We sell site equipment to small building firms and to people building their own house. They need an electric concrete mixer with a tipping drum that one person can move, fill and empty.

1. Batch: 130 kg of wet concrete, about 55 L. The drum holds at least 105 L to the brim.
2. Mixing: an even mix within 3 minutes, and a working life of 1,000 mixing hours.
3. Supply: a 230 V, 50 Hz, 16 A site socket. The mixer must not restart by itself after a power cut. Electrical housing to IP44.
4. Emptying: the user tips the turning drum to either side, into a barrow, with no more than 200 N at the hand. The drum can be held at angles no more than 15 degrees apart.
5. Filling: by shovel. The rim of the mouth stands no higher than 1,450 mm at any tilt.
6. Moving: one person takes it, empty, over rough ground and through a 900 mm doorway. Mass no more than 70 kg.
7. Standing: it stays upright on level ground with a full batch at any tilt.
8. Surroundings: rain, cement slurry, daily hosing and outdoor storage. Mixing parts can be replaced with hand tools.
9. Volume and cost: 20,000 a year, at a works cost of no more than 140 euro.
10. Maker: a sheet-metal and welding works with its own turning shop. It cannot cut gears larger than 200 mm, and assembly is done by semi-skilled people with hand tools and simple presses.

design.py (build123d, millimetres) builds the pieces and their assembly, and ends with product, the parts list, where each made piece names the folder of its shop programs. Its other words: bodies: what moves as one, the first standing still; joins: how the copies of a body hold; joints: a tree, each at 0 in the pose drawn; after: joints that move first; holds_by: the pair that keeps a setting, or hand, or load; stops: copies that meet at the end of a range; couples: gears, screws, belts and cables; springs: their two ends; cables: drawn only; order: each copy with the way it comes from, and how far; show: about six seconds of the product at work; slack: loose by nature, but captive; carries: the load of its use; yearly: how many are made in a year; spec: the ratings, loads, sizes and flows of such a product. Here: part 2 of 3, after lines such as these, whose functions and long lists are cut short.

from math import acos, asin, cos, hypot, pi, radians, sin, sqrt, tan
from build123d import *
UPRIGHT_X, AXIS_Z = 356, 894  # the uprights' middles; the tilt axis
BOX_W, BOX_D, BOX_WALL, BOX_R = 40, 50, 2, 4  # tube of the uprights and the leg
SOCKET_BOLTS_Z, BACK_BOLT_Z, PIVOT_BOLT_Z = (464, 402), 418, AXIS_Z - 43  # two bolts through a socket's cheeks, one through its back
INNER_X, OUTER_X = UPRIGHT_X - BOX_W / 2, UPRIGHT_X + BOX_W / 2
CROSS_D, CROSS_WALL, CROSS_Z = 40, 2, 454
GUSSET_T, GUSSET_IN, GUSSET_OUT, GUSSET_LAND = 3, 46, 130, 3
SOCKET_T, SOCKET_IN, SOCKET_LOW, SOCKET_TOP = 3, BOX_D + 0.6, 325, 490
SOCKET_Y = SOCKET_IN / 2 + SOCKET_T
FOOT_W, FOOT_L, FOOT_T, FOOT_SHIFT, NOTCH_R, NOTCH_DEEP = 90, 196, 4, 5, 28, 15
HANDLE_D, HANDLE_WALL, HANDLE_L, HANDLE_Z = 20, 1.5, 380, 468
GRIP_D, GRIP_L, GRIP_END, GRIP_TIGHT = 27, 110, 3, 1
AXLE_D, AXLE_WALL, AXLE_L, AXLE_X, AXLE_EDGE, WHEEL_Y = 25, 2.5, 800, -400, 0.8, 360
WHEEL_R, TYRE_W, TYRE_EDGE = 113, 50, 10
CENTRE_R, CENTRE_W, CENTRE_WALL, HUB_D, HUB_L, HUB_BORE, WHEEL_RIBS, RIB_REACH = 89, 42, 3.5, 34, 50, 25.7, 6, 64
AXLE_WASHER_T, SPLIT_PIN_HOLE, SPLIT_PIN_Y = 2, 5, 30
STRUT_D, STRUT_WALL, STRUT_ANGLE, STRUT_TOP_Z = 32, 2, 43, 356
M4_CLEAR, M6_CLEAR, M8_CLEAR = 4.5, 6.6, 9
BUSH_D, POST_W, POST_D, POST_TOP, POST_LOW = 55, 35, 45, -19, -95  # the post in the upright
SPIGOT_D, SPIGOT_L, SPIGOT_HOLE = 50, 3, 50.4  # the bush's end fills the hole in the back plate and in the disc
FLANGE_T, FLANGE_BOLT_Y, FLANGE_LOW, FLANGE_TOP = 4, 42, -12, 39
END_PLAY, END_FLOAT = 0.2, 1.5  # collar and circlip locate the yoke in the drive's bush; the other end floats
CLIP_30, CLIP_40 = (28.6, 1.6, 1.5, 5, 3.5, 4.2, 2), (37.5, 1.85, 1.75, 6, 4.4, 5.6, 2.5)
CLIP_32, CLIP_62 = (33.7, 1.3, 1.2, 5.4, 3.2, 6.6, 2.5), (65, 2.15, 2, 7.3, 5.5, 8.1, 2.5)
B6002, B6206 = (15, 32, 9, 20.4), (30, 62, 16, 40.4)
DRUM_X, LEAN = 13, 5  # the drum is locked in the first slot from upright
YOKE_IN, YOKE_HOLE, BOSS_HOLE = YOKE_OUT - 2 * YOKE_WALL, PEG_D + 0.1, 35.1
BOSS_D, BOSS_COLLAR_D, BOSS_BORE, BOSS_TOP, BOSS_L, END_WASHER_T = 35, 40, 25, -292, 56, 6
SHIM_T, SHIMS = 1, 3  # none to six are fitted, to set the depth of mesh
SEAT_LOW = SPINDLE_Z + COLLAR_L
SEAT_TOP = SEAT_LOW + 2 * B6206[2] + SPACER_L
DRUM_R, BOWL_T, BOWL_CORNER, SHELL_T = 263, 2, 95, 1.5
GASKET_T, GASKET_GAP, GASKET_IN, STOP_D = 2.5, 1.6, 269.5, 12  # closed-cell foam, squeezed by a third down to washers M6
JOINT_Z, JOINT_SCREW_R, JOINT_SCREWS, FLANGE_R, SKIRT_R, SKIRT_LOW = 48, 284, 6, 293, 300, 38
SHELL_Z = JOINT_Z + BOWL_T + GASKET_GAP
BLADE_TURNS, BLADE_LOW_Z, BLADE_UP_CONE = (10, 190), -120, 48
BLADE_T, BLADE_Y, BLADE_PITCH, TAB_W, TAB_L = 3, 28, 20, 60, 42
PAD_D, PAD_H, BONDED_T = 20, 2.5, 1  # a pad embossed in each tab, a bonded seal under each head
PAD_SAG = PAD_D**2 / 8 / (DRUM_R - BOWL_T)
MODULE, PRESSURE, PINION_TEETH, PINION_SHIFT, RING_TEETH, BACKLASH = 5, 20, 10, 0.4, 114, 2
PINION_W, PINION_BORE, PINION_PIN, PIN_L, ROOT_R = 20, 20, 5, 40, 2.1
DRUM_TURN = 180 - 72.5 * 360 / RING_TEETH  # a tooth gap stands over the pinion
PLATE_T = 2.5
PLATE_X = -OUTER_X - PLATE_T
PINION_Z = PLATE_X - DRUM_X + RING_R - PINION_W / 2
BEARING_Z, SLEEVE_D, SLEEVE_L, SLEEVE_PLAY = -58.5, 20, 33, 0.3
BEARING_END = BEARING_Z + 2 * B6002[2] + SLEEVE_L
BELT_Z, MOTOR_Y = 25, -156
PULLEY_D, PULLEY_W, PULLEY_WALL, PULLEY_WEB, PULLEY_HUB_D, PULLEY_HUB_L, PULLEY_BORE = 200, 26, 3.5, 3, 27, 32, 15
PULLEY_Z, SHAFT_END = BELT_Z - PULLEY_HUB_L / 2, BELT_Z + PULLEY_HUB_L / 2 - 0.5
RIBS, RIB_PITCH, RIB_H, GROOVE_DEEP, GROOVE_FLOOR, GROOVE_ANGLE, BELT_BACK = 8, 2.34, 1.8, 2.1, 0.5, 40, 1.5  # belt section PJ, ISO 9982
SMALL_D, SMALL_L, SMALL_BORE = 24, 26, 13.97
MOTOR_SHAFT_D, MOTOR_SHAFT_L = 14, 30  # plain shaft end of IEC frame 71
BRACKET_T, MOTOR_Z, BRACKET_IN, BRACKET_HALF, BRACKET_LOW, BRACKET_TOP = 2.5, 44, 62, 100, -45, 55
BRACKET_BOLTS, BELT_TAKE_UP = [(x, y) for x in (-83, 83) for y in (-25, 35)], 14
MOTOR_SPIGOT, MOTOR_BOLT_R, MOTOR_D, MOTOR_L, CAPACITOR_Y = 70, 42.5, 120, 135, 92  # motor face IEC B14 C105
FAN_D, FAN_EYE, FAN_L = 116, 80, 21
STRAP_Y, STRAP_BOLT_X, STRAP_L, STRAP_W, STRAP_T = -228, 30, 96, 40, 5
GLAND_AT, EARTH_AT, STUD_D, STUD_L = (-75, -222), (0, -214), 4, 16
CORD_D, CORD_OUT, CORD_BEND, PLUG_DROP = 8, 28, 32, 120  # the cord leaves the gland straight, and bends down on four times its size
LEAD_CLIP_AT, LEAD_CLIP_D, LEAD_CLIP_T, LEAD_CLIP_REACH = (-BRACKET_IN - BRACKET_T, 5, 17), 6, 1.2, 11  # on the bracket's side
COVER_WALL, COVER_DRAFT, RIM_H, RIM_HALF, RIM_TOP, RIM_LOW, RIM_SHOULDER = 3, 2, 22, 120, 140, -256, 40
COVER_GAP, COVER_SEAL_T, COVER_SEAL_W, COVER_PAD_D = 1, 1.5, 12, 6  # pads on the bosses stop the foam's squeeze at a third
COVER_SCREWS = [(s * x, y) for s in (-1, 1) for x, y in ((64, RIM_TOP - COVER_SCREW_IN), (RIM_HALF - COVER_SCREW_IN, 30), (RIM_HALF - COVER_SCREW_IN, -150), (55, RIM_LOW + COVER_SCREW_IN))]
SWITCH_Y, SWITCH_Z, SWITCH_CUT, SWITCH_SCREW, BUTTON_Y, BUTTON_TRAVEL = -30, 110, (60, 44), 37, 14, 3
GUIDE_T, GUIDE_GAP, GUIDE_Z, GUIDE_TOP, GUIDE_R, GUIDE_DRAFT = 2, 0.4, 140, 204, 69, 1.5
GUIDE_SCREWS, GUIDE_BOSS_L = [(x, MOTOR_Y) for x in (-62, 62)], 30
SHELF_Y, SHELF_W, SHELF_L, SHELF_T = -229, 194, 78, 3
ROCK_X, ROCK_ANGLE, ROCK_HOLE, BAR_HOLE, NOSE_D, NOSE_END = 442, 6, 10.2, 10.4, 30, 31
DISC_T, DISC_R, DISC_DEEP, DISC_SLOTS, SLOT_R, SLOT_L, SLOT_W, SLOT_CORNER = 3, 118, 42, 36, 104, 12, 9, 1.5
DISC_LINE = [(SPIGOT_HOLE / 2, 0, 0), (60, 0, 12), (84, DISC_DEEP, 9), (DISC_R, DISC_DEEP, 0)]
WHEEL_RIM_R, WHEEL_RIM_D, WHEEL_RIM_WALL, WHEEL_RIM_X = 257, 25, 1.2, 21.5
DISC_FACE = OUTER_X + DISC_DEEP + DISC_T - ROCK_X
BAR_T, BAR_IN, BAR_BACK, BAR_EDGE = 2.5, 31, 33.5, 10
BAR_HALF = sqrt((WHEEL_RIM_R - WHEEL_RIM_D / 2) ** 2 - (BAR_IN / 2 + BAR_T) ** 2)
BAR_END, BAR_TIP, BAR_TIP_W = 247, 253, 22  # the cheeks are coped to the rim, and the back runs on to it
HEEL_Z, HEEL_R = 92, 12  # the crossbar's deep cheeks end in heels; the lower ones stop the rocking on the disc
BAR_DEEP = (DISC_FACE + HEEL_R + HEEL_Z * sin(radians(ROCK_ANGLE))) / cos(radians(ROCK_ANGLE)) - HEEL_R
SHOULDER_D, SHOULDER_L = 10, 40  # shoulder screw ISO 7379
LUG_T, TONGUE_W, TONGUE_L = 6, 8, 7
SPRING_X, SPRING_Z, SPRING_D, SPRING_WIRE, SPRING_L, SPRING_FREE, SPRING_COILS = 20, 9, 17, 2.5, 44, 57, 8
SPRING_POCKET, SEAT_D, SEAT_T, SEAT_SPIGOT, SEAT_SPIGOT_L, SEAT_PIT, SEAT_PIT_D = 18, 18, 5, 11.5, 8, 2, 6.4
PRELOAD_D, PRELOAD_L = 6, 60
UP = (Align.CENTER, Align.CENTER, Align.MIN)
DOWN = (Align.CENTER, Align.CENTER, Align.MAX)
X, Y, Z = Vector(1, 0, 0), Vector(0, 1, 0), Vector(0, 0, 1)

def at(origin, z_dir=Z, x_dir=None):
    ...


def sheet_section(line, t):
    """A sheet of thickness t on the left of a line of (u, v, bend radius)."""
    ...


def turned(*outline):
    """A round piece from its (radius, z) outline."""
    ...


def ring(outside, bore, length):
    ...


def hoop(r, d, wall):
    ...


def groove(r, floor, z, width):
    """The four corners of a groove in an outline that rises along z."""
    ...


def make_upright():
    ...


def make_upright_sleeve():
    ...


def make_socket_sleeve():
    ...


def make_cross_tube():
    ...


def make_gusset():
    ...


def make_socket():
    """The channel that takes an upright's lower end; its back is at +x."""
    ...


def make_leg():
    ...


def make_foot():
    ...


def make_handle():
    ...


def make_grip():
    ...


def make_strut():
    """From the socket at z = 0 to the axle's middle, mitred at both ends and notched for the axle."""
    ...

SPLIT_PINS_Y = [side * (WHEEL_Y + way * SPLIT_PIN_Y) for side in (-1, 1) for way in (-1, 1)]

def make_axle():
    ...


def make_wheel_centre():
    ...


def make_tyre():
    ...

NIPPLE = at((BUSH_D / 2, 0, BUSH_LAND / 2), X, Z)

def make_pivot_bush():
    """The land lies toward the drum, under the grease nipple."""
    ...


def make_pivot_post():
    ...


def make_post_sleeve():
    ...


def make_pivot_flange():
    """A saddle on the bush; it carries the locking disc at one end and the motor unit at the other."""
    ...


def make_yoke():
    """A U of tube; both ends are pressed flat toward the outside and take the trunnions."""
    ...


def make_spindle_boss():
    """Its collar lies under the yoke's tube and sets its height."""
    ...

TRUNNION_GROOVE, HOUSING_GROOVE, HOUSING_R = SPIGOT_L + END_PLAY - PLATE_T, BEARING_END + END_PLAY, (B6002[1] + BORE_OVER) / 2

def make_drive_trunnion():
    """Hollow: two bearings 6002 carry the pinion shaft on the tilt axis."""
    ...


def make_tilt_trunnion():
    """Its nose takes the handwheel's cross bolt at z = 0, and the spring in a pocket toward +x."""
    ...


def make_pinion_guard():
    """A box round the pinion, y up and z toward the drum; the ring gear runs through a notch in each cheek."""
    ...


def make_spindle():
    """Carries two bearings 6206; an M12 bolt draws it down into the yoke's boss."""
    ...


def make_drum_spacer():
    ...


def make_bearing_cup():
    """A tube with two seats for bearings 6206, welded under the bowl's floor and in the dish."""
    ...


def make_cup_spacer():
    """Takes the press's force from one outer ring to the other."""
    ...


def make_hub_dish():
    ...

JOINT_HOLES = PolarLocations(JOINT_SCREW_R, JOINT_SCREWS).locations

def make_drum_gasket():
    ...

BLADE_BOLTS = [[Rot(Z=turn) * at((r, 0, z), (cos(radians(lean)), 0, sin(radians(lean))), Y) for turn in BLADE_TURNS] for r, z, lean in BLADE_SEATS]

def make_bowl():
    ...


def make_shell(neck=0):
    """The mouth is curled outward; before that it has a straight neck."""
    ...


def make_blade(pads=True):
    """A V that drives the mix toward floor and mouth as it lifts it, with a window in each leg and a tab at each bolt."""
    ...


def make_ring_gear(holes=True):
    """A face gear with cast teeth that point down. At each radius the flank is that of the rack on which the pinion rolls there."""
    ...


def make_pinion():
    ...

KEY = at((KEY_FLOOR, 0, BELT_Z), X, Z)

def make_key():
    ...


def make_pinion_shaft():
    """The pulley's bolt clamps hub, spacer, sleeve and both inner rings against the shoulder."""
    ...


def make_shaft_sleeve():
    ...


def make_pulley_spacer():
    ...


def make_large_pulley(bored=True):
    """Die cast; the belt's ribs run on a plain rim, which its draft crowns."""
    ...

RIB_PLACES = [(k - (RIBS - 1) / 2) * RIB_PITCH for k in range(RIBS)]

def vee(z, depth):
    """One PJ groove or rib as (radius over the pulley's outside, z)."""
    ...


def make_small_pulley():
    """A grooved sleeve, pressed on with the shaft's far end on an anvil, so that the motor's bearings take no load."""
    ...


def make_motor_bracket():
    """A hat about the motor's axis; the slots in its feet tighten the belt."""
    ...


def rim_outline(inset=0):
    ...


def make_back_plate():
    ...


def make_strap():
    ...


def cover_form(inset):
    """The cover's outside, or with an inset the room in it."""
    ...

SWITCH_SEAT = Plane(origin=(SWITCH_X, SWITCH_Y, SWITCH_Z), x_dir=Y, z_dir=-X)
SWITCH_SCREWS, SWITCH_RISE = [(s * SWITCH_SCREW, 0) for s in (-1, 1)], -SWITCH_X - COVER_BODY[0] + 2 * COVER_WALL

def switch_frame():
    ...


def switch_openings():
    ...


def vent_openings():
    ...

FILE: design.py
def cover_room():
    with BuildPart() as room:
        add(cover_form(COVER_WALL))
        for places, z, length in ((COVER_SCREWS, 0, RIM_H), (GUIDE_SCREWS, GUIDE_TOP + GUIDE_T, GUIDE_BOSS_L)):  # bosses for tapping screws 4.2
            with Locations(*[(x, y, z) for x, y in places]):
                Cone(4.3, 4.7, length, align=UP, mode=Mode.SUBTRACT)
                Cone(1.75, 1.55, length - COVER_WALL - 1, align=UP)
    return room.part


def cover_pads():
    with BuildPart() as pads:
        with Locations(*[(x, y, -COVER_GAP) for x, y in COVER_SCREWS]):
            add(ring(COVER_PAD_D, 3.5, COVER_GAP))
    return pads.part

def make_cover():
    with BuildPart() as cover:
        add([cover_form(0), switch_frame()])
        add([cover_room(), switch_openings(), vent_openings()], mode=Mode.SUBTRACT)
        add(cover_pads())
    return cover.part


def guide_cowl(wall):
    """The room round the fan, or with a wall the cowl's outside."""
    height = GUIDE_TOP + wall - GUIDE_Z
    with BuildPart() as cowl:
        with Locations((0, MOTOR_Y, GUIDE_Z)):
            Cone(GUIDE_R + wall + height * tan(radians(GUIDE_DRAFT)), GUIDE_R + wall, height, align=UP)
        fillet(cowl.edges().sort_by(Axis.Z)[-1], GUIDE_T + wall)
    return cowl.part


def make_air_guide():
    """A cowl round the fan, a brim that parts the cover's inlet from its outlet, and a shelf that keeps splashes off the motor."""
    with BuildPart() as guide:
        add(cover_form(COVER_WALL + GUIDE_GAP))
        split(bisect_by=Plane.XY.offset(GUIDE_Z))
        split(bisect_by=Plane.XY.offset(GUIDE_Z + GUIDE_T), keep=Keep.BOTTOM)
        add(guide_cowl(GUIDE_T))
        add(guide_cowl(0), mode=Mode.SUBTRACT)
        with Locations((0, MOTOR_Y, GUIDE_TOP)):
            Hole(FAN_EYE / 2)
        with Locations(*[(x, y, GUIDE_TOP) for x, y in GUIDE_SCREWS]):
            Hole(M4_CLEAR / 2)
        with BuildSketch(Plane.XY.offset(GUIDE_Z)), Locations((0, SHELF_Y)):
            Rectangle(SHELF_W, SHELF_T)
        extrude(amount=-SHELF_L, taper=0.6)
    return guide.part


def make_cover_gasket():
    with BuildPart() as gasket:
        with BuildSketch():
            add(rim_outline())
            add(rim_outline(COVER_SEAL_W), mode=Mode.SUBTRACT)
            with Locations(*COVER_SCREWS):
                Circle(COVER_PAD_D / 2, mode=Mode.SUBTRACT)
        extrude(amount=COVER_SEAL_T)
    return gasket.part


# ---- Tilt lock

DISC_SLOT_PLACES = PolarLocations(SLOT_R, DISC_SLOTS, LEAN).locations


def make_locking_disc():
    with BuildPart() as disc:
        with BuildSketch(Plane.XZ):
            add(sheet_section(DISC_LINE, DISC_T))
        revolve(axis=Axis.Z)
        with BuildSketch():
            with Locations(*DISC_SLOT_PLACES):
                RectangleRounded(SLOT_L, SLOT_W, SLOT_CORNER)
            with Locations((-FLANGE_BOLT_Y, 0), (FLANGE_BOLT_Y, 0)):
                Circle(M8_CLEAR / 2)
        extrude(amount=2 * DISC_DEEP, mode=Mode.SUBTRACT)
    return disc.part


def make_handwheel_rim():
    return hoop(WHEEL_RIM_R, WHEEL_RIM_D, WHEEL_RIM_WALL)


def make_crossbar():
    """A channel, open toward the drum, with deep cheeks about the cross bolt; the rim lies in its coped ends."""
    half, back, corner = BAR_IN / 2, BAR_BACK + BAR_T, HEEL_Z + HEEL_R * tan(pi / 8)
    edge = [(BAR_DEEP, corner), (BAR_EDGE, corner + BAR_EDGE - BAR_DEEP), (BAR_EDGE, BAR_END), (back, BAR_END)]
    with BuildPart() as bar:
        with BuildSketch():
            add(sheet_section([(2 * BAR_DEEP, half, 0), (BAR_BACK, half, BAR_T), (BAR_BACK, -half, BAR_T), (2 * BAR_DEEP, -half, 0)], BAR_T))
        extrude(amount=BAR_END, both=True)
        with BuildSketch(Plane.XZ) as side:
            Polygon(*edge[::-1], *[(x, -z) for x, z in edge], align=None)
            fillet(side.vertices().filter_by(lambda v: abs(v.Y) < BAR_HALF - 1), HEEL_R)
            with Locations(*[(0, s * (BAR_HALF + WHEEL_RIM_D / 2)) for s in (-1, 1)]):
                SlotCenterToCenter(2 * WHEEL_RIM_X, WHEEL_RIM_D, mode=Mode.SUBTRACT)
            fillet(side.vertices().filter_by(lambda v: abs(v.Y) > BAR_HALF - 1 and v.X < BAR_EDGE + 1), 2)
            Circle(BAR_HOLE / 2, mode=Mode.SUBTRACT)
        extrude(amount=BAR_IN, both=True, mode=Mode.INTERSECT)
        with BuildSketch(Plane.YZ.offset(BAR_BACK)):
            RectangleRounded(BAR_TIP_W, 2 * BAR_TIP, BAR_T)
        extrude(amount=BAR_T)
    return bar.part


def make_lug():
    """Bridges the crossbar; its tongue lies in a slot of the disc, and its shoulders rest on the disc's face."""
    with BuildPart() as lug:
        with BuildSketch() as flat:
            with Locations((BAR_BACK, 0)):
                RectangleRounded(BAR_BACK - DISC_FACE, BAR_IN, BAR_T, align=(Align.MAX, Align.CENTER))
            with Locations((DISC_FACE - TONGUE_L, 0)):
                RectangleRounded(2 * TONGUE_L, TONGUE_W, 3, align=(Align.MIN, Align.CENTER))
            with Locations((SPRING_X, 0)):
                Circle(PRELOAD_D / 2, mode=Mode.SUBTRACT)
        extrude(amount=LUG_T)
    return lug.part


SEAT_OUTLINE = [(0, -SEAT_SPIGOT_L), (SEAT_SPIGOT / 2, -SEAT_SPIGOT_L), (SEAT_SPIGOT / 2, 0), (SEAT_D / 2, 0), (SEAT_D / 2, SEAT_T),
                (SEAT_PIT_D / 2 + 0.3, SEAT_T), (SEAT_PIT_D / 2, SEAT_T - SEAT_PIT), (0, SEAT_T - SEAT_PIT)]


def make_spring_seat():
    return turned(*SEAT_OUTLINE)


def make_lock_spring():
    return ring(SPRING_D, SPRING_D - 2 * SPRING_WIRE, SPRING_L)


# ---- Bought parts

HEX = {4: (7, 2.8, 3.2), 6: (10, 4, 5.2), 8: (13, 5.3, 6.8), 12: (18, 7.5, 10.8), 16: (22, 0, 5)}  # across flats, head, nut


def hexagon(flats, height):
    with BuildPart() as piece:
        with BuildSketch():
            RegularPolygon(flats / 2, 6, major_radius=False)
        extrude(amount=height)
    return piece.part


def make_bolt(d, length):
    with BuildPart() as bolt:
        add(hexagon(*HEX[d][:2]))
        Cylinder(d / 2, length, align=DOWN)
    return bolt.part


def make_nut(d, collar=0):
    with BuildPart() as nut:
        add(hexagon(HEX[d][0], HEX[d][2]))
        if collar:
            Cylinder(HEX[d][0] / 2 - 0.5, HEX[d][2] + collar, align=UP)
        Hole(d / 2)
    return nut.part


def make_flange_nut():
    with BuildPart() as nut:
        add([hexagon(HEX[8][0], 8), ring(17.9, 8, 1.2)])
        Hole(4)
    return nut.part


def make_grease_nipple():
    with BuildPart() as nipple:
        add([hexagon(7, 3), turned((0, -5.5), (3, -5.5), (3, 3), (2.4, 5), (2.4, 6.5), (3.25, 7.5), (3.25, 8.5), (2, 10.5), (0, 10.5))])
    return nipple.part

def make_screw(d, length, head, height, socket=0):
    """A pan head with a cross recess, or a button head with a hexagon socket."""
    with BuildPart() as screw:
        Cylinder(head / 2, height, align=UP)
        fillet(screw.edges().sort_by(Axis.Z)[-1], height * (0.85 if socket else 0.55))
        Cylinder(d / 2, length, align=DOWN)
        with Locations((0, 0, height / 2)):
            if socket:
                add(hexagon(socket, height), mode=Mode.SUBTRACT)
            else:
                for turn in (0, 90):
                    Box(0.8 * d, 0.2 * d, height, rotation=(0, 0, turn), align=UP, mode=Mode.SUBTRACT)
    return screw.part


def make_shoulder_screw():
    """The shoulder's end lies on z = 0, with the M8 thread below."""
    with BuildPart() as screw:
        add(turned((0, -13), (4, -13), (4, -2.8), (3.1, -2.8), (3.1, 0), (SHOULDER_D / 2, 0), (SHOULDER_D / 2, SHOULDER_L), (8, SHOULDER_L), (8, SHOULDER_L + 7), (0, SHOULDER_L + 7)))
        with Locations((0, 0, SHOULDER_L + 2.8)):
            add(hexagon(5, 5), mode=Mode.SUBTRACT)
    return screw.part


def make_circlip(sizes, inside=False):
    floor, _, t, lug, width, gap, hole = sizes
    r, way = floor / 2, -1 if inside else 1
    with BuildPart() as clip:
        with BuildSketch():
            Circle(max(r, r + way * lug))
            Circle(min(r, r + way * lug), mode=Mode.SUBTRACT)
            Rectangle(gap + 4 * hole, floor, align=(Align.CENTER, Align.MAX), mode=Mode.INTERSECT)
        extrude(amount=t)
        add(ring(max(floor, floor + 1.6 * way * width), min(floor, floor + 1.6 * way * width), t))
        Box(gap, floor, 2 * t, align=(Align.CENTER, Align.MAX, Align.CENTER), mode=Mode.SUBTRACT)
    return clip.part


def make_inner_ring(sizes, balls=0):
    bore, _, w, between = sizes
    return turned((bore / 2, 0), (between / 2, 0), *groove(between / 2, between + balls, w / 4, w / 2)[:4 if balls else 0], (between / 2, w), (bore / 2, w))

def make_outer_ring(sizes, balls=0):
    inner, r, w = sizes[3] / 2 + 0.05, sizes[1] / 2, sizes[2]
    seal = (inner + r) / 2
    return turned((inner, 0.4), (seal, 0.4), (seal, 0), (r - 0.3, 0), (r, 0.3), (r, w - 0.3), (r - 0.3, w), (seal, w), (seal, w - 0.4), (inner, w - 0.4),
                  *groove(inner, 2 * inner + balls, w / 4 - 0.05, w / 2 + 0.1)[:4 if balls else 0][::-1])


def make_split_pin():
    """Eye at the top, legs bent apart under the axle; z = 0 is the axle's middle."""
    r, wire = AXLE_D / 2, 2.3
    with BuildPart() as pin:
        Cylinder(wire, AXLE_D + 4)
        with Locations(at((0, 0, r + 5), Y)):
            Torus(3.5, wire / 2 + 0.3)
        for side in (-1, 1):
            with Locations(at((0, 0, -r - 1), (side * 2, 0, -1), Y)):
                Box(2 * wire - 0.6, wire - 0.3, 13, align=UP)
    return pin.part


def make_spring_pin():
    with BuildPart() as pin:
        Cylinder(PINION_PIN / 2, PIN_L, align=DOWN)
        chamfer(pin.edges().filter_by(GeomType.CIRCLE), 1, 0.5)
        Hole(PINION_PIN / 2 - 1)
        Box(0.6, PINION_PIN, PIN_L, align=(Align.CENTER, Align.MAX, Align.MAX), mode=Mode.SUBTRACT)
    return pin.part


def make_belt():
    small, large = SMALL_D / 2, PULLEY_D / 2 + RIB_H
    slope = asin((large - small) / -MOTOR_Y)
    touch = lambda r, y, side: (side * r * cos(slope), y - r * sin(slope))
    half = RIBS * RIB_PITCH / 2
    with BuildPart() as belt:
        with BuildLine() as path:
            Line(touch(small, MOTOR_Y, 1), touch(large, 0, 1))
            ThreePointArc(touch(large, 0, 1), (0, large), touch(large, 0, -1))
            Line(touch(large, 0, -1), touch(small, MOTOR_Y, -1))
            ThreePointArc(touch(small, MOTOR_Y, -1), (0, MOTOR_Y - small), touch(small, MOTOR_Y, 1))
        with BuildSketch(Plane(touch(small, MOTOR_Y, 1), (cos(slope), -sin(slope), 0), (sin(slope), cos(slope), 0))):
            Polygon((0, half), (BELT_BACK, half), (BELT_BACK, -half), (0, -half), *[p for place in RIB_PLACES for p in vee(place, RIB_H)], align=None)
        sweep(path=path.wire())
    return belt.part


MOTOR_BOLTS = PolarLocations(MOTOR_BOLT_R, 4, 45).locations


def make_motor():
    """Its face lies on z = 0; the terminal box holds the ends of both windings."""
    with BuildPart() as motor:
        add(turned((0, -2.5), (MOTOR_SPIGOT / 2, -2.5), (MOTOR_SPIGOT / 2, 0), (52.5, 0), (52.5, 14), (MOTOR_D / 2, 26), (MOTOR_D / 2, MOTOR_L - 15), (40, MOTOR_L), (0, MOTOR_L)))
        with Locations((-MOTOR_D / 2 - 4, 0, 60)):
            Box(24, 50, 50)
        Hole(MOTOR_SHAFT_D / 2 + 0.05)
        with Locations(*MOTOR_BOLTS):
            Cylinder(3, 14, align=UP, mode=Mode.SUBTRACT)
    return motor.part


def make_rotor():
    """The motor's shaft and its fan, which draws air from the far end; there the shaft stands out of the fan's hub."""
    r, end, disc = MOTOR_SHAFT_D / 2, -MOTOR_SHAFT_L, MOTOR_L + 3
    with BuildPart() as rotor:
        add(turned((0, end), (r - 0.5, end), (r, end + 0.5), (r, disc), (FAN_D / 2, disc), (FAN_D / 2, disc + 3), (14, disc + 3), (14, disc + 13), (r, disc + 13),
                   (r, MOTOR_L + FAN_L), (0, MOTOR_L + FAN_L)))
        with PolarLocations(FAN_D / 2 - 15, 8), Locations((0, 0, disc)):
            Box(28, 2, MOTOR_L + FAN_L - disc, align=UP)
    return rotor.part


def make_capacitor():
    with BuildPart() as capacitor:
        Cylinder(18, 75, align=UP)
        Cylinder(4, 10, align=DOWN)
        with Locations((-8, 0, 75), (8, 0, 75)):
            Box(0.8, 6.3, 9, align=UP)
    return capacitor.part


def make_switch():
    """Its flange lies on z = 0; behind it are two tags in, two out, and between these the coil's."""
    with BuildPart() as switch:
        Box(86, 56, 4, align=UP)
        Box(SWITCH_CUT[0], SWITCH_CUT[1], 12, align=UP)
        Box(SWITCH_CUT[0] - 2, SWITCH_CUT[1] - 2, 38, align=DOWN)
        with Locations((-18, -10, -38), (18, -10, -38), (-18, 10, -38), (0, 10, -38), (18, 10, -38)):
            Box(6.3, 0.8, 8, align=DOWN)
        with Locations(*SWITCH_SCREWS):
            Hole(M4_CLEAR / 2)
        with Locations((-BUTTON_Y, 0, 4), (BUTTON_Y, 0, 4)):
            Cylinder(10.1, 8, align=UP, mode=Mode.SUBTRACT)
    return switch.part


def make_button():
    return turned((0, 0), (10, 0), (10, 9), (9, 10), (0, 10))


def make_gland():
    with BuildPart() as gland:
        add(hexagon(19, 3.5))
        add(turned((0, -8), (8, -8), (8, 5.5), (10.6, 5.5), (10.6, 19), (7.6, 25), (0, 25)))
        Hole(4)
    return gland.part


def make_ring_terminal():
    with BuildPart() as terminal:
        add(ring(8.5, 4.3, 0.8))
        with Locations((6, 0, 0.4)):
            Box(6, 3.4, 0.8)
        with Locations(at((7.8, 0, 2.45), X)):
            Cylinder(2.45, 10.5, align=UP)
    return terminal.part


def make_lead_clip():
    """Lies on z = 0 with its screw at the origin; the leads run along y."""
    r = LEAD_CLIP_D / 2 + LEAD_CLIP_T
    with BuildPart() as clip:
        with BuildSketch(Plane.XZ):
            with Locations((-5, 0)):
                Rectangle(LEAD_CLIP_REACH + 5, 2 * LEAD_CLIP_T, align=Align.MIN)
            with Locations((LEAD_CLIP_REACH, r)):
                Circle(r)
                Circle(LEAD_CLIP_D / 2, mode=Mode.SUBTRACT)
        extrude(amount=5, both=True)
        Hole(2.2)
    return clip.part


def make_plug():
    with BuildPart() as plug:
        add(turned((0, 0), (18.4, 0), (18.4, 17.5), (19.75, 17.5), (19.75, 21.5), (11, 46), (5.5, 46), (5.5, 53), (0, 53)))
        with Locations((-9.5, 0), (9.5, 0)):
            Cylinder(2.4, 19, align=DOWN)
    return plug.part


# ---- Where things stand

SIDES = (-1, 1)
TILT = Pos(Z=AXIS_Z) * Rot(X=-LEAN)
YOKE = TILT * Pos(DRUM_X, 0)
DRUM = YOKE * Rot(Z=DRUM_TURN)
DRIVE = at((PLATE_X, 0, AXIS_Z), -X, -Y)
TRUNNION = DRIVE * Rot(Z=LEAN)
SHAFT = TRUNNION * Rot(Z=180 / PINION_TEETH)
MOTOR = DRIVE * Pos(0, MOTOR_Y, MOTOR_Z)
COVER = DRIVE * Pos(Z=COVER_GAP)
SWITCH = COVER * SWITCH_SEAT.location
LEAD_CLIP = DRIVE * Pos(0, MOTOR_Y) * at(LEAD_CLIP_AT, -X, Z)
ROCK = TILT * Pos(ROCK_X, 0)
CROSS_BOLT = ROCK * at((0, SHOULDER_L - 2 - BAR_IN / 2 - BAR_T, 0), -Y)
ACROSS, UPWARD = Y.rotate(Axis.X, -LEAN), Z.rotate(Axis.X, -LEAN)  # of the yoke
ENDS = [Pos(s * UPRIGHT_X, 0, 0) * Rot(Z=90 - 90 * s) for s in SIDES]  # +x points outward
BUSHES = [end * at((-BOX_W / 2, 0, AXIS_Z), X, Z) for end in ENDS]
WHEELS = [at((AXLE_X, s * WHEEL_Y, WHEEL_R), Y * s, X) for s in SIDES]
EARTHS = [DRIVE * Pos(*EARTH_AT, z) * Rot(Z=turn) for z, turn in ((0.5, 180), (4.5, 130))]  # the cord's terminal, then the motor's
CORD = DRIVE * Pos(*GLAND_AT, -CORD_OUT)  # where its bend starts
PLUG = Pos(CORD.position + X * CORD_BEND - Z * PLUG_DROP)  # hangs plumb on a short cord, behind upright and gusset
FLIP = Rot(X=180)
SLANT = Vector(AXLE_X + UPRIGHT_X, 0, WHEEL_R - STRUT_TOP_Z).normalized()
STRUT_WAYS = [Y * s * cos(radians(STRUT_ANGLE)) + SLANT * sin(radians(STRUT_ANGLE)) for s in SIDES]
HANDLE_X = OUTER_X + SOCKET_T + HANDLE_D / 2
SQUEEZE = (GASKET_T - GASKET_GAP) / 2


def point(place, *xyz):
    return list((place * Pos(*xyz)).position)


def way(place, *xyz):
    return list(Vector(point(place, *xyz)) - place.position)


if __name__ == "__main__":
    upright, gusset, socket, strut, grip, blade = make_upright(), make_gusset(), make_socket(), make_strut(), make_grip(), make_blade()
    centre, tyre, split_pin, axle_washer = make_wheel_centre(), make_tyre(), make_split_pin(), ring(37, 26, AXLE_WASHER_T)
    bush, post, flange, clip_40 = make_pivot_bush(), make_pivot_post(), make_pivot_flange(), make_circlip(CLIP_40)
    nut, small_nut, upright_sleeve, post_sleeve = make_nut(8, 2.4), make_nut(4), make_upright_sleeve(), make_post_sleeve()
    short_bolt, socket_bolt, long_bolt, pivot_bolt, frame_bolt = (make_bolt(8, length) for length in (20, 55, 60, 65, 70))
    stop_washer, bonded_seal, shim = ring(STOP_D, 6.4, GASKET_GAP), ring(14, 8.7, BONDED_T), ring(BOSS_D, BOSS_BORE, SHIM_T)
    socket_sleeve, flange_nut, nipple, terminal = make_socket_sleeve(), make_flange_nut(), make_grease_nipple(), make_ring_terminal()
    joint_screw, blade_screw, cover_screw, small_screw = make_screw(6, 16, 12, 4.6), make_screw(8, 20, 14, 4.4, 5), make_screw(4.2, 16, 8, 3.5), make_screw(4.2, 13, 8, 3.5)
    motor_bolt, washer, button = make_bolt(6, 12), ring(16, 8.4, 1.6), make_button()
    drum_inner, drum_outer, shaft_inner, shaft_outer = make_inner_ring(B6206, 4), make_outer_ring(B6206, 4), make_inner_ring(B6002), make_outer_ring(B6002)
    drum_seats, shaft_seats = (SEAT_LOW, SEAT_TOP - B6206[2]), (BEARING_Z, BEARING_END - B6002[2])
    blade_bolts = [DRUM * place for pair in BLADE_BOLTS for place in pair]
    outside = [place * Pos(Z=t) for place, t in zip(blade_bolts, (BOWL_T, BOWL_T, SHELL_T, SHELL_T))]
    assembly = Compound(children=[
        *[end * upright for end in ENDS],  # Upright
        *[at((s * UPRIGHT_X, -BOX_D / 2, z), Y) * upright_sleeve for s in SIDES for z in SOCKET_BOLTS_Z],  # Upright sleeve
        *[end * at((-BOX_W / 2, 0, BACK_BOLT_Z), X) * socket_sleeve for end in ENDS],  # Socket sleeve
        at((-INNER_X, 0, CROSS_Z), X) * make_cross_tube(),  # Cross tube-1
        *[end * at((-BOX_W / 2, -GUSSET_T / 2, CROSS_Z + CROSS_D / 2), Y, -X) * gusset for end in ENDS],  # Gusset
        *[end * socket for end in ENDS],  # Socket
        ENDS[1] * make_leg(),  # Leg-1
        Pos(UPRIGHT_X + FOOT_SHIFT, 0, 0) * make_foot(),  # Foot-1
        at((HANDLE_X, -HANDLE_L / 2, HANDLE_Z), Y) * make_handle(),  # Handle-1
        *[at((HANDLE_X, s * (HANDLE_L / 2 + GRIP_END - GRIP_L), HANDLE_Z), Y * s) * grip for s in SIDES],  # Grip
        *[at((-UPRIGHT_X, s * SOCKET_Y, STRUT_TOP_Z), along, Y * s - along * along.dot(Y * s)) * strut for s, along in zip(SIDES, STRUT_WAYS)],  # Strut
        at((AXLE_X, 0, WHEEL_R), Y, Z) * make_axle(),  # Axle-1
        *[wheel * centre for wheel in WHEELS],  # Wheel centre
        *[wheel * tyre for wheel in WHEELS],  # Tyre
        *[wheel * Pos(Z=s * (HUB_L / 2 + 0.4 + AXLE_WASHER_T / 2) - AXLE_WASHER_T / 2) * axle_washer for wheel in WHEELS for s in SIDES],  # Axle washer
        *[Pos(AXLE_X, y, WHEEL_R) * split_pin for y in SPLIT_PINS_Y],  # Split pin
        *[at((s * UPRIGHT_X, -SOCKET_Y, z), -Y) * frame_bolt for s in SIDES for z in SOCKET_BOLTS_Z],  # Frame bolt
        *[at((s * UPRIGHT_X, SOCKET_Y, z), Y) * nut for s in SIDES for z in SOCKET_BOLTS_Z],  # Frame nut
        *[end * at((BOX_W / 2 + SOCKET_T, 0, BACK_BOLT_Z), X) * socket_bolt for end in ENDS],  # Socket bolt
        *[end * at((-BOX_W / 2, 0, BACK_BOLT_Z), -X, Y) * nut for end in ENDS],  # Socket nut
        *[place * bush for place in BUSHES],  # Pivot bush
        *[place * NIPPLE * nipple for place in BUSHES],  # Grease nipple
        *[end * Pos(Z=AXIS_Z) * post for end in ENDS],  # Pivot post
        *[at((s * UPRIGHT_X, -POST_D / 2, PIVOT_BOLT_Z), Y) * post_sleeve for s in SIDES],  # Post sleeve
        *[end * at((BOX_W / 2 - FLANGE_T, 0, AXIS_Z), X, Y) * flange for end in ENDS],  # Pivot flange
        *[at((s * UPRIGHT_X, -BOX_D / 2, PIVOT_BOLT_Z), -Y) * pivot_bolt for s in SIDES],  # Pivot bolt
        *[at((s * UPRIGHT_X, BOX_D / 2, PIVOT_BOLT_Z), Y) * nut for s in SIDES],  # Pivot nut
        *[end * at((BOX_W / 2 + t, s * FLANGE_BOLT_Y, AXIS_Z), X) * short_bolt for end, t in zip(ENDS, (PLATE_T, DISC_T)) for s in SIDES],  # Flange bolt
        *[end * at((BOX_W / 2 - FLANGE_T, s * FLANGE_BOLT_Y, AXIS_Z), -X) * flange_nut for end in ENDS for s in SIDES],  # Flange nut
        YOKE * make_yoke(),  # Yoke-1
        YOKE * Pos(Z=BOSS_TOP) * make_spindle_boss(),  # Spindle boss-1
        DRIVE * make_drive_trunnion(),  # Drive trunnion-1
        ROCK * at((0, 0, 0), X, Z) * make_tilt_trunnion(),  # Tilt trunnion-1
        *[end * at((BOX_W / 2 + SPIGOT_L + play, 0, AXIS_Z), X, Y) * clip_40 for end, play in zip(ENDS, (END_PLAY, END_FLOAT))],  # Trunnion circlip
        YOKE * at((-YOKE_IN, 0, 0), X, Y) * make_pinion_guard(),  # Pinion guard-1
        *[YOKE * Pos(Z=BOSS_TOP + k * SHIM_T) * shim for k in range(SHIMS)],  # Shim
        YOKE * make_spindle(),  # Spindle-1
        YOKE * Pos(Z=BOSS_TOP - BOSS_L - END_WASHER_T) * ring(30, 13, END_WASHER_T),  # Spindle washer-1
        YOKE * Pos(Z=BOSS_TOP - BOSS_L - END_WASHER_T) * FLIP * make_bolt(12, 30),  # Spindle bolt-1
        *[YOKE * Pos(Z=z) * drum_inner for z in drum_seats],  # Drum bearing inner
        *[DRUM * Pos(Z=z) * drum_outer for z in drum_seats],  # Drum bearing outer
        YOKE * Pos(Z=SEAT_LOW + B6206[2]) * make_drum_spacer(),  # Drum spacer-1
        DRUM * Pos(Z=SEAT_LOW + B6206[2]) * make_cup_spacer(),  # Cup spacer-1
        YOKE * Pos(Z=SEAT_TOP) * make_circlip(CLIP_30),  # Spindle circlip-1
        DRUM * Pos(Z=SEAT_LOW - CLIP_62[2]) * make_circlip(CLIP_62, True),  # Cup circlip-1
        DRUM * make_bearing_cup(),  # Bearing cup-1
        DRUM * make_hub_dish(),  # Hub dish-1
        DRUM * make_bowl(),  # Bowl-1
        DRUM * make_ring_gear(),  # Ring gear-1
        DRUM * Pos(Z=JOINT_Z + BOWL_T - SQUEEZE) * make_drum_gasket(),  # Drum gasket-1
        *[DRUM * place * Pos(Z=JOINT_Z + BOWL_T) * stop_washer for place in JOINT_HOLES],  # Stop washer
        DRUM * make_shell(),  # Shell-1
        *[DRUM * place * Pos(Z=SHELL_Z + SHELL_T) * joint_screw for place in JOINT_HOLES],  # Joint screw
        *[DRUM * Rot(Z=turn) * blade for turn in BLADE_TURNS],  # Blade
        *[place * bonded_seal for place in outside],  # Sealing washer
        *[place * Pos(Z=BONDED_T) * blade_screw for place in outside],  # Blade screw

        *[place * Pos(Z=-PAD_SAG - BLADE_T) * FLIP * nut for place in blade_bolts],  # Blade nut
        SHAFT * make_pinion_shaft(),  # Pinion shaft-1
        TRUNNION * Pos(Z=PINION_Z) * Rot(Z=90) * make_pinion(),  # Pinion-1
        SHAFT * at((0, PIN_L / 2, PINION_Z + PINION_W / 2), Y, Z) * make_spring_pin(),  # Pinion pin-1
        *[DRIVE * Pos(Z=z) * shaft_inner for z in shaft_seats],  # Shaft bearing inner
        *[DRIVE * Pos(Z=z) * shaft_outer for z in shaft_seats],  # Shaft bearing outer
        DRIVE * Pos(Z=BEARING_Z + B6002[2]) * make_shaft_sleeve(),  # Shaft sleeve-1
        DRIVE * Pos(Z=BEARING_END) * make_pulley_spacer(),  # Pulley spacer-1
        DRIVE * Pos(Z=HOUSING_GROOVE) * make_circlip(CLIP_32, True),  # Bearing circlip-1
        SHAFT * KEY * make_key(),  # Pulley key-1

        SHAFT * Pos(Z=BELT_Z) * make_large_pulley(),  # Large pulley-1
        DRIVE * Pos(Z=PULLEY_Z + PULLEY_HUB_L) * ring(18, 6.4, 1.6),  # Pulley washer-1
        DRIVE * Pos(Z=PULLEY_Z + PULLEY_HUB_L + 1.6) * make_bolt(6, 16),  # Pulley bolt-1
        DRIVE * make_back_plate(),  # Back plate-1
        DRIVE * Pos(0, STRAP_Y, -PLATE_T - BOX_W - STRAP_T) * make_strap(),  # Strap-1
        *[DRIVE * Pos(s * STRAP_BOLT_X, STRAP_Y) * long_bolt for s in SIDES],  # Strap bolt
        *[DRIVE * Pos(s * STRAP_BOLT_X, STRAP_Y, -PLATE_T - BOX_W - STRAP_T) * FLIP * nut for s in SIDES],  # Strap nut
        DRIVE * Pos(0, MOTOR_Y) * make_motor_bracket(),  # Motor bracket-1
        *[DRIVE * Pos(x, y + MOTOR_Y, -PLATE_T) * FLIP * short_bolt for x, y in BRACKET_BOLTS],  # Bracket bolt
        *[DRIVE * Pos(x, y + MOTOR_Y, BRACKET_T) * washer for x, y in BRACKET_BOLTS],  # Bracket washer
        *[DRIVE * Pos(x, y + MOTOR_Y, BRACKET_T + 1.6) * nut for x, y in BRACKET_BOLTS],  # Bracket nut
        MOTOR * make_motor(),  # Motor-1
        MOTOR * make_rotor(),  # Motor shaft-1
        *[MOTOR * place * Pos(Z=-BRACKET_T) * FLIP * motor_bolt for place in MOTOR_BOLTS],  # Motor bolt
        DRIVE * Pos(0, MOTOR_Y, BELT_Z) * make_small_pulley(),  # Small pulley-1
        DRIVE * Pos(Z=BELT_Z) * make_belt(),  # Belt-1
        MOTOR * Pos(0, CAPACITOR_Y) * make_capacitor(),  # Capacitor-1
        MOTOR * Pos(0, CAPACITOR_Y, -BRACKET_T) * FLIP * ring(15, 8.4, 0.8),  # Capacitor washer-1
        MOTOR * Pos(0, CAPACITOR_Y, -BRACKET_T - 0.8) * FLIP * make_nut(8),  # Capacitor nut-1
        DRIVE * Pos(*GLAND_AT, -PLATE_T) * FLIP * make_gland(),  # Cable gland-1
        DRIVE * Pos(*GLAND_AT) * make_nut(16),  # Gland nut-1
        DRIVE * Pos(*EARTH_AT, -PLATE_T) * Cylinder(STUD_D / 2, STUD_L, align=UP),  # Earth stud-1
        DRIVE * Pos(*EARTH_AT) * ring(8, 4.3, 0.5),  # Earth washer-1
        *[place * terminal for place in EARTHS],  # Earth terminal
        *[place * Pos(Z=0.8) * Rot(Z=30) * small_nut for place in EARTHS],  # Earth nut
        LEAD_CLIP * make_lead_clip(),  # Lead clip-1
        LEAD_CLIP * Pos(Z=2 * LEAD_CLIP_T) * make_screw(4, 12, 8, 3.1),  # Clip screw-1
        LEAD_CLIP * Pos(Z=-BRACKET_T) * FLIP * make_nut(4, 1.8),  # Clip nut-1
        PLUG * make_plug(),  # Mains plug-1
        DRIVE * Pos(Z=(COVER_GAP - COVER_SEAL_T) / 2) * make_cover_gasket(),  # Cover gasket-1
        COVER * make_cover(),  # Cover-1
        COVER * make_air_guide(),  # Air guide-1
        *[COVER * Pos(x, y, GUIDE_TOP) * FLIP * small_screw for x, y in GUIDE_SCREWS],  # Guide screw
        *[DRIVE * Pos(x, y, -PLATE_T) * FLIP * cover_screw for x, y in COVER_SCREWS],  # Cover screw
        SWITCH * make_switch(),  # Switch-1
        SWITCH * Pos(BUTTON_Y, 0, 4 + BUTTON_TRAVEL) * button,  # Start button-1
        SWITCH * Pos(-BUTTON_Y, 0, 4 + BUTTON_TRAVEL) * button,  # Stop button-1
        *[SWITCH * Pos(x, y, 4) * small_screw for x, y in SWITCH_SCREWS],  # Switch screw
        at((OUTER_X, 0, AXIS_Z), X, Y) * make_locking_disc(),  # Locking disc-1
        ROCK * at((WHEEL_RIM_X, 0, 0), X, Z) * make_handwheel_rim(),  # Handwheel rim-1
        ROCK * make_crossbar(),  # Crossbar-1
        ROCK * Pos(Z=SLOT_R - LUG_T / 2) * make_lug(),  # Lug-1
        CROSS_BOLT * make_shoulder_screw(),  # Cross bolt-1
        CROSS_BOLT * Pos(Z=SHOULDER_L - 2) * ring(20, 10.5, 2),  # Head washer-1
        CROSS_BOLT * FLIP * washer,  # Cross washer-1
        CROSS_BOLT * Pos(Z=-1.6) * FLIP * nut,  # Cross nut-1
        ROCK * Pos(SPRING_X, 0, SPRING_Z) * make_lock_spring(),  # Lock spring-1
        ROCK * Pos(SPRING_X, 0, SPRING_Z + SPRING_L) * make_spring_seat(),  # Spring seat-1
        ROCK * Pos(SPRING_X, 0, SPRING_Z + SPRING_L + SEAT_T - SEAT_PIT + PRELOAD_L) * make_bolt(PRELOAD_D, PRELOAD_L),  # Preload bolt-1
        ROCK * Pos(SPRING_X, 0, SLOT_R + LUG_T / 2) * make_nut(PRELOAD_D),  # Jam nut-1
    ])


def made(name, material, finish, **more):
    return {name: {"folder": name.lower().replace(" ", "_"), "material": material, "finish": finish, **more}}


def bought(names, what, finish="zinc steel", **more):
    return {name: {"bought": what, "finish": finish, **more} for name in names.split(", ")}


def thread(d, pitch, start, end, male=False):
    return {"male": male, "d": d, "pitch": pitch, "from": list(start), "to": list(end)}


def copies(name, count=1, first=1):
    return [f"{name}-{k}" for k in range(first, first + count)]


def one(names):
    return [name if name[-1].isdigit() else name + "-1" for name in names.split(", ")]


def put(names, source=None, travel=40, **more):
    names = names if isinstance(names, list) else [names] if names[0] == "@" else one(names)
    return {"put": names, **({"from": list(source), "travel": travel} if source else {}), **more}


def group(name, *steps):
    return {"group": name, "steps": list(steps)}


def sealed_screw(k):
    return put(f"Sealing washer-{k + 1}", BLADE_WAYS[k]), put(f"Blade screw-{k + 1}", BLADE_WAYS[k])


def joins(kind, *pairs):
    return [[*one(pair), kind] for pair in pairs]


def wire(finish, *points, d=2.5):
    """A lead through (place, point, direction) in the housing."""
    return {"d": d, "finish": finish, "through": [["frame", point(place, *xyz), way(place, *along)] for place, xyz, along in points]}


S235, S355, DC01, FREE_CUTTING = "mild steel S235", "structural steel S355", "steel DC01", "free-cutting steel 11SMnPb30"
BLACK, RED, CLIP = "#161616 paint", "#f01c08 paint", {"finish": "blackened spring steel", "material": "spring steel", "flexible": True}
# A short open-frame motor as sold for mixers, with the face and shaft of IEC frame 71
MOTOR_NAME = "single-phase induction motor 230 V 550 W 2800 rpm, face B14 C105, plain shaft 14 x 30, with fan, and thermal protector with a lead for the switch's coil"
SWITCH_NAME = "no-volt release switch, two-pole, with coil tag A1, 230 V 16 A, IP54"
BLADE_WAYS = [Vector(way(DRUM * place, 0, 0, 1)) for pair in BLADE_BOLTS for place in pair]
SWITCH_WAY = Vector(way(SWITCH, 0, 0, 1))
CORD_END, PHASES = (DRIVE, (*GLAND_AT, 8), Z), (("brown plastic", 1), ("blue plastic", -1))

product = {
    "name": "Electric concrete mixer, 125 L",
    "yearly": 20000,
    "pieces": {
        **{k: v for name in ("Upright", "Cross tube", "Gusset", "Socket", "Leg", "Foot", "Handle", "Strut", "Axle", "Pivot post", "Pivot flange", "Strap", "Handwheel rim", "Crossbar",
                             "Upright sleeve", "Socket sleeve", "Post sleeve")
           for k, v in made(name, S235, BLACK).items()},
        **{k: v for name in ("Pivot bush", "Yoke", "Spindle boss", "Drive trunnion", "Tilt trunnion", "Locking disc") for k, v in made(name, S355, BLACK).items()},
        **{k: v for name in ("Pinion guard", "Back plate", "Motor bracket") for k, v in made(name, DC01, BLACK).items()},
        **{k: v for name in ("Drum gasket", "Cover gasket") for k, v in made(name, "foam", "black foam").items()},  # closed-cell EPDM
        **{k: v for name in ("Drum spacer", "Shaft sleeve", "Pulley spacer", "Small pulley") for k, v in made(name, FREE_CUTTING, "blackened steel").items()},
        **{k: v for name in ("Pinion shaft", "Pinion") for k, v in made(name, "steel C45", "blackened steel").items()},
        **made("Spindle", "alloy steel 42CrMo4", "blackened steel"),  # bar sold quenched and tempered
        **made("Grip", "rubber EPDM", "black rubber"),
        **made("Lug", S235, BLACK, threads=[thread(PRELOAD_D, 1, (SPRING_X, 0, 0), (SPRING_X, 0, LUG_T))]),
        **made("Tyre", "rubber NR", "#262626 rubber"),
        **made("Wheel centre", "PP", "#1c1c1c plastic"),
        **made("Bowl", DC01, RED),
        **made("Shell", DC01, RED),
        **made("Hub dish", DC01, RED),
        **made("Blade", S235, RED),
        **made("Ring gear", "cast iron", RED),
        **made("Bearing cup", S355, RED),
        **made("Cup spacer", S235, "blackened steel"),
        **made("Large pulley", "aluminium A380", "aluminium"),
        **made("Cover", "PP V0", "#38383a plastic"),
        **made("Air guide", "PP V0", "black plastic"),
        **made("Spring seat", "cold-heading steel C10C", "zinc steel"),
        **made("Lock spring", "spring steel", "blackened steel"),
        **bought("Frame bolt", "ISO4017 M8x70"),
        **bought("Socket bolt", "ISO4017 M8x55"),
        **bought("Pivot bolt", "ISO4017 M8x65"),
        **bought("Strap bolt", "ISO4017 M8x60"),
        **bought("Preload bolt", "ISO4017 M6x60"),
        **bought("Flange bolt, Bracket bolt", "ISO4017 M8x20", "blackened steel"),
        **bought("Spindle bolt", "ISO4017 M12x30"),
        **bought("Cross bolt", "shoulder screw 10 x 40, M8, ISO 7379, 12.9", "blackened steel", material="alloy steel 12.9", grams=39, threads=[thread(8, 1.25, (0, 0, -2.8), (0, 0, -13), True)]),
        **bought("Pulley bolt", "ISO4017 M6x16"),
        **bought("Motor bolt", "ISO4017 M6x12"),
        **bought("Frame nut, Socket nut, Pivot nut, Blade nut, Strap nut, Bracket nut, Cross nut", "ISO7040 M8"),
        **bought("Flange nut", "serrated flange nut M8, class 8, DIN 6923", "blackened steel", material="steel", threads=[thread(8, 1.25, (0, 0, 0), (0, 0, 8))]),  # bites through the coat and earths the pivots
        **bought("Capacitor nut", "ISO4032 M8"),
        **bought("Jam nut", "ISO4032 M6"),
        **bought("Earth nut", "ISO4032 M4"),
        **bought("Switch screw, Guide screw", "TAPPING 4.2x13"),  # in blind bosses
        **bought("Clip screw", "ISO7045 M4x12"),
        **bought("Clip nut", "ISO10511 M4"),
        **bought("Joint screw", "ISO7045 M6x16", RED),
        **bought("Blade screw", "ISO7380 M8x20", RED),
        **bought("Earth stud", "STUD M4x16"),
        **bought("Cover screw", "TAPPING 4.2x16"),
        **bought("Pulley key", "parallel key DIN6885 A 5 x 5 x 25, steel C45", "steel", material="steel C45"),
        **bought("Grease nipple", "straight cone-head grease nipple M6, DIN 71412", material="zinc steel", threads=[thread(6, 1, (0, 0, -5.5), (0, 0, 0), True)]),
        **bought("Bracket washer, Cross washer", "ISO7089 M8"),
        **bought("Head washer", "ISO7089 M10"),
        **bought("Stop washer", "ISO7089 M6"),
        **bought("Sealing washer", "bonded seal M8, 8.7 x 14 x 1, nitrile, 400 bar", material="zinc steel"),
        **bought("Earth washer", "serrated lock washer DIN 6798 A, 4.3 x 8 x 0.5", material="spring steel"),
        **bought("Capacitor washer", "serrated lock washer DIN 6798 A, 8.4 x 15 x 0.8", material="spring steel"),
        **bought("Pulley washer", "large or penny washer ISO7093 M6, 18 x 1.6, zinc steel", material="mild steel"),
        **bought("Spindle washer", "heavy washer DIN 7349 M12, 13 x 30 x 6", "blackened steel", material="mild steel"),
        **bought("Axle washer", "supporting washer 26 x 37 x 2, DIN 988", "blackened steel", material="mild steel"),
        **bought("Shim", "shim ring 25 x 35 x 1, steel, DIN 988", "steel", material="steel"),
        **bought("Split pin", "split pin ISO1234 5 x 40, opened after fitting", material="mild steel", set=True),
        **bought("Pinion pin", "slotted spring pin ISO 8752 5 x 40, heavy duty, 17.54 kN", "oiled spring steel", material="spring steel"),
        **bought("Trunnion circlip", "shaft circlip DIN 471 40 x 1.75, groove 37.5 x 1.85", **CLIP),
        **bought("Spindle circlip", "shaft circlip DIN 471 30 x 1.5, groove 28.6 x 1.6", **CLIP),
        **bought("Cup circlip", "bore circlip DIN 472 62 x 2, groove 65 x 2.15", **CLIP),
        **bought("Bearing circlip", "bore circlip DIN 472 32 x 1.2, groove 33.7 x 1.3", **CLIP),
        **bought("Drum bearing inner, Drum bearing outer", "ball bearing 6206-2RS C3, 30 x 62 x 16", "steel", material="bearing steel", grams=100),
        **bought("Shaft bearing inner, Shaft bearing outer", "ball bearing 6002-2RS, 15 x 32 x 9", "steel", material="bearing steel", grams=15),
        **bought("Belt", "ribbed belt 8PJ723", "black rubber", material="rubber", grams=50, flexible=True),
        **bought("Motor", MOTOR_NAME, "grey paint", material="aluminium", grams=5000, threads=[thread(6, 1, p.position, p.position + Z * 14) for p in MOTOR_BOLTS]),
        **bought("Motor shaft", MOTOR_NAME, "steel", material="steel C45", grams=350),
        **bought("Capacitor", "motor run capacitor 12 uF 450 V, 36 x 75, tags, M8 stud", "white plastic", material="PP", grams=91, threads=[thread(8, 1.25, (0, 0, -10), (0, 0, 0), True)]),
        **bought("Switch", SWITCH_NAME, "black plastic", material="PA6", grams=110),
        **bought("Start button", SWITCH_NAME, "green plastic", material="PA6", grams=3),
        **bought("Stop button", SWITCH_NAME, "red plastic", material="PA6", grams=3),
        **bought("Cable gland", "GLAND M16", "black plastic"),
        **bought("Gland nut", "gland locknut M16 x 1.5, nylon", "black plastic", material="PA6", threads=[thread(16, 1.5, (0, 0, 0), (0, 0, 5))]),
        **bought("Earth terminal", "uninsulated earth ring terminal M4", "tin", material="copper", grams=1.2),
        **bought("Lead clip", "nylon P-clip 6 mm, 10 wide, M4, black", "black plastic", material="PA6", flexible=True),
        **bought("Mains plug", "European mains plug CEE 7/7, 16 A, on a short cord 3 x 1.5 mm2", "black plastic", material="PVC", grams=42),
    },
    "bodies": {
        "frame": one("Cross tube"),
        "near wheel": one("Wheel centre, Tyre"),
        "far wheel": one("Wheel centre-2, Tyre-2"),
        "yoke": one("Yoke, Spindle boss, Drive trunnion, Tilt trunnion, Trunnion circlip, Trunnion circlip-2, Pinion guard, Spindle, Spindle washer, Spindle bolt, Drum spacer, "
                    "Spindle circlip, Bearing circlip, Lock spring") + copies("Shim", SHIMS) + copies("Drum bearing inner", 2) + copies("Shaft bearing outer", 2),
        "drum": one("Bowl, Shell, Ring gear, Drum gasket, Bearing cup, Hub dish, Cup spacer, Cup circlip") + copies("Drum bearing outer", 2) + copies("Stop washer", 6) + copies("Joint screw", 6)
                + copies("Blade", 2) + copies("Sealing washer", 4) + copies("Blade screw", 4) + copies("Blade nut", 4),
        "pinion shaft": one("Pinion shaft, Pinion, Pinion pin, Shaft sleeve, Pulley spacer, Pulley key, Large pulley, Pulley washer, Pulley bolt") + copies("Shaft bearing inner", 2),
        "rotor": one("Motor shaft, Small pulley"),
        "handwheel": one("Crossbar, Handwheel rim, Lug, Cross bolt, Head washer, Cross washer, Cross nut, Spring seat, Preload bolt, Jam nut"),
        "start button": one("Start button"),
        "stop button": one("Stop button"),
        "plug": one("Mains plug"),
    },
    "joins": [
        # MIG fillets; the guard is spot welded, cup and dish are welded all round, and the sleeves' welds are dressed flush
        *joins("weld", "Upright, Cross tube", "Upright-2, Cross tube", "Gusset, Upright", "Gusset-2, Upright-2", "Gusset, Cross tube", "Gusset-2, Cross tube",
               "Strut, Axle", "Strut-2, Axle", "Strut, Socket", "Strut-2, Socket", "Leg, Socket-2", "Leg, Foot", "Handle, Socket-2",
               "Pivot post, Pivot bush", "Pivot flange, Pivot bush", "Pivot post-2, Pivot bush-2", "Pivot flange-2, Pivot bush-2",
               "Spindle boss, Yoke", "Drive trunnion, Yoke", "Tilt trunnion, Yoke", "Pinion guard, Yoke", "Crossbar, Handwheel rim", "Lug, Crossbar",
               "Bearing cup, Bowl", "Hub dish, Bowl", "Hub dish, Bearing cup",
               "Post sleeve, Pivot post", "Post sleeve-2, Pivot post-2", "Socket sleeve, Upright", "Socket sleeve-2, Upright-2", *[f"Upright sleeve-{k + 1}, Upright-{k // 2 + 1}" for k in range(4)]),
        # Threadlocker on the screws in tapped holes
        *joins("glue", "Spindle bolt, Spindle", "Pulley bolt, Pinion shaft",
               *[f"{screw}, Ring gear" for screw in copies("Joint screw", JOINT_SCREWS)], *[f"{bolt}, Motor" for bolt in copies("Motor bolt", 4)]),
        *joins("press", "Grip, Handle", "Grip-2, Handle", "Tyre, Wheel centre", "Tyre-2, Wheel centre-2", "Pinion pin, Pinion", "Pinion pin, Pinion shaft",
               "Drum bearing outer, Bearing cup", "Drum bearing outer-2, Bearing cup", "Shaft bearing inner, Pinion shaft", "Shaft bearing inner-2, Pinion shaft",
               "Small pulley, Motor shaft", "Earth stud, Back plate"),
    ],
    "joints": [
        {"name": "near wheel", "type": "hinge", "on": "frame", "moves": "near wheel", "at": point(WHEELS[0], 0, 0), "axis": Y},
        {"name": "far wheel", "type": "hinge", "on": "frame", "moves": "far wheel", "at": point(WHEELS[1], 0, 0), "axis": Y},
        {"name": "tilt", "type": "hinge", "on": "frame", "moves": "yoke", "at": point(YOKE, 0, 0), "axis": X, "after": {"unlock": ROCK_ANGLE}, "holds_by": one("Lug, Locking disc")},
        {"name": "unlock", "type": "hinge", "on": "yoke", "moves": "handwheel", "at": point(ROCK, 0, 0), "axis": ACROSS, "range": [0, ROCK_ANGLE]},
        {"name": "drum", "type": "hinge", "on": "yoke", "moves": "drum", "at": point(YOKE, 0, 0), "axis": UPWARD},
        {"name": "pinion", "type": "hinge", "on": "yoke", "moves": "pinion shaft", "at": point(DRIVE, 0, 0), "axis": X},
        {"name": "motor", "type": "hinge", "on": "frame", "moves": "rotor", "at": point(MOTOR, 0, 0), "axis": X},
        {"name": "start", "type": "slide", "on": "frame", "moves": "start button", "at": point(SWITCH, BUTTON_Y, 0), "axis": -SWITCH_WAY, "range": [0, BUTTON_TRAVEL]},
        {"name": "stop", "type": "slide", "on": "frame", "moves": "stop button", "at": point(SWITCH, -BUTTON_Y, 0), "axis": -SWITCH_WAY, "range": [0, BUTTON_TRAVEL]},
        # The plug hangs free on its cord
        {"name": "plug", "type": "ball", "on": "frame", "moves": "plug", "at": point(PLUG, 0, 0, 53), "axis": Z, "slack": True},
    ],
    "stops": [
        {"joint": "unlock", "at": 0, "between": one("Lug, Locking disc")},
        {"joint": "unlock", "at": ROCK_ANGLE, "between": one("Crossbar, Locking disc")},
    ],

    "couples": [
        {"follows": "pinion", "drive": "motor", "between": one("Large pulley, Small pulley"), "belt": "Belt-1"},
        {"follows": "drum", "drive": "pinion", "ratio": PINION_TEETH / RING_TEETH, "between": one("Ring gear, Pinion")},
    ],
    "springs": [{"copy": "Lock spring-1", "from": ["yoke", point(ROCK, SPRING_X, 0, SPRING_Z)], "to": ["handwheel", point(ROCK, SPRING_X, 0, SPRING_Z + SPRING_L)]}],
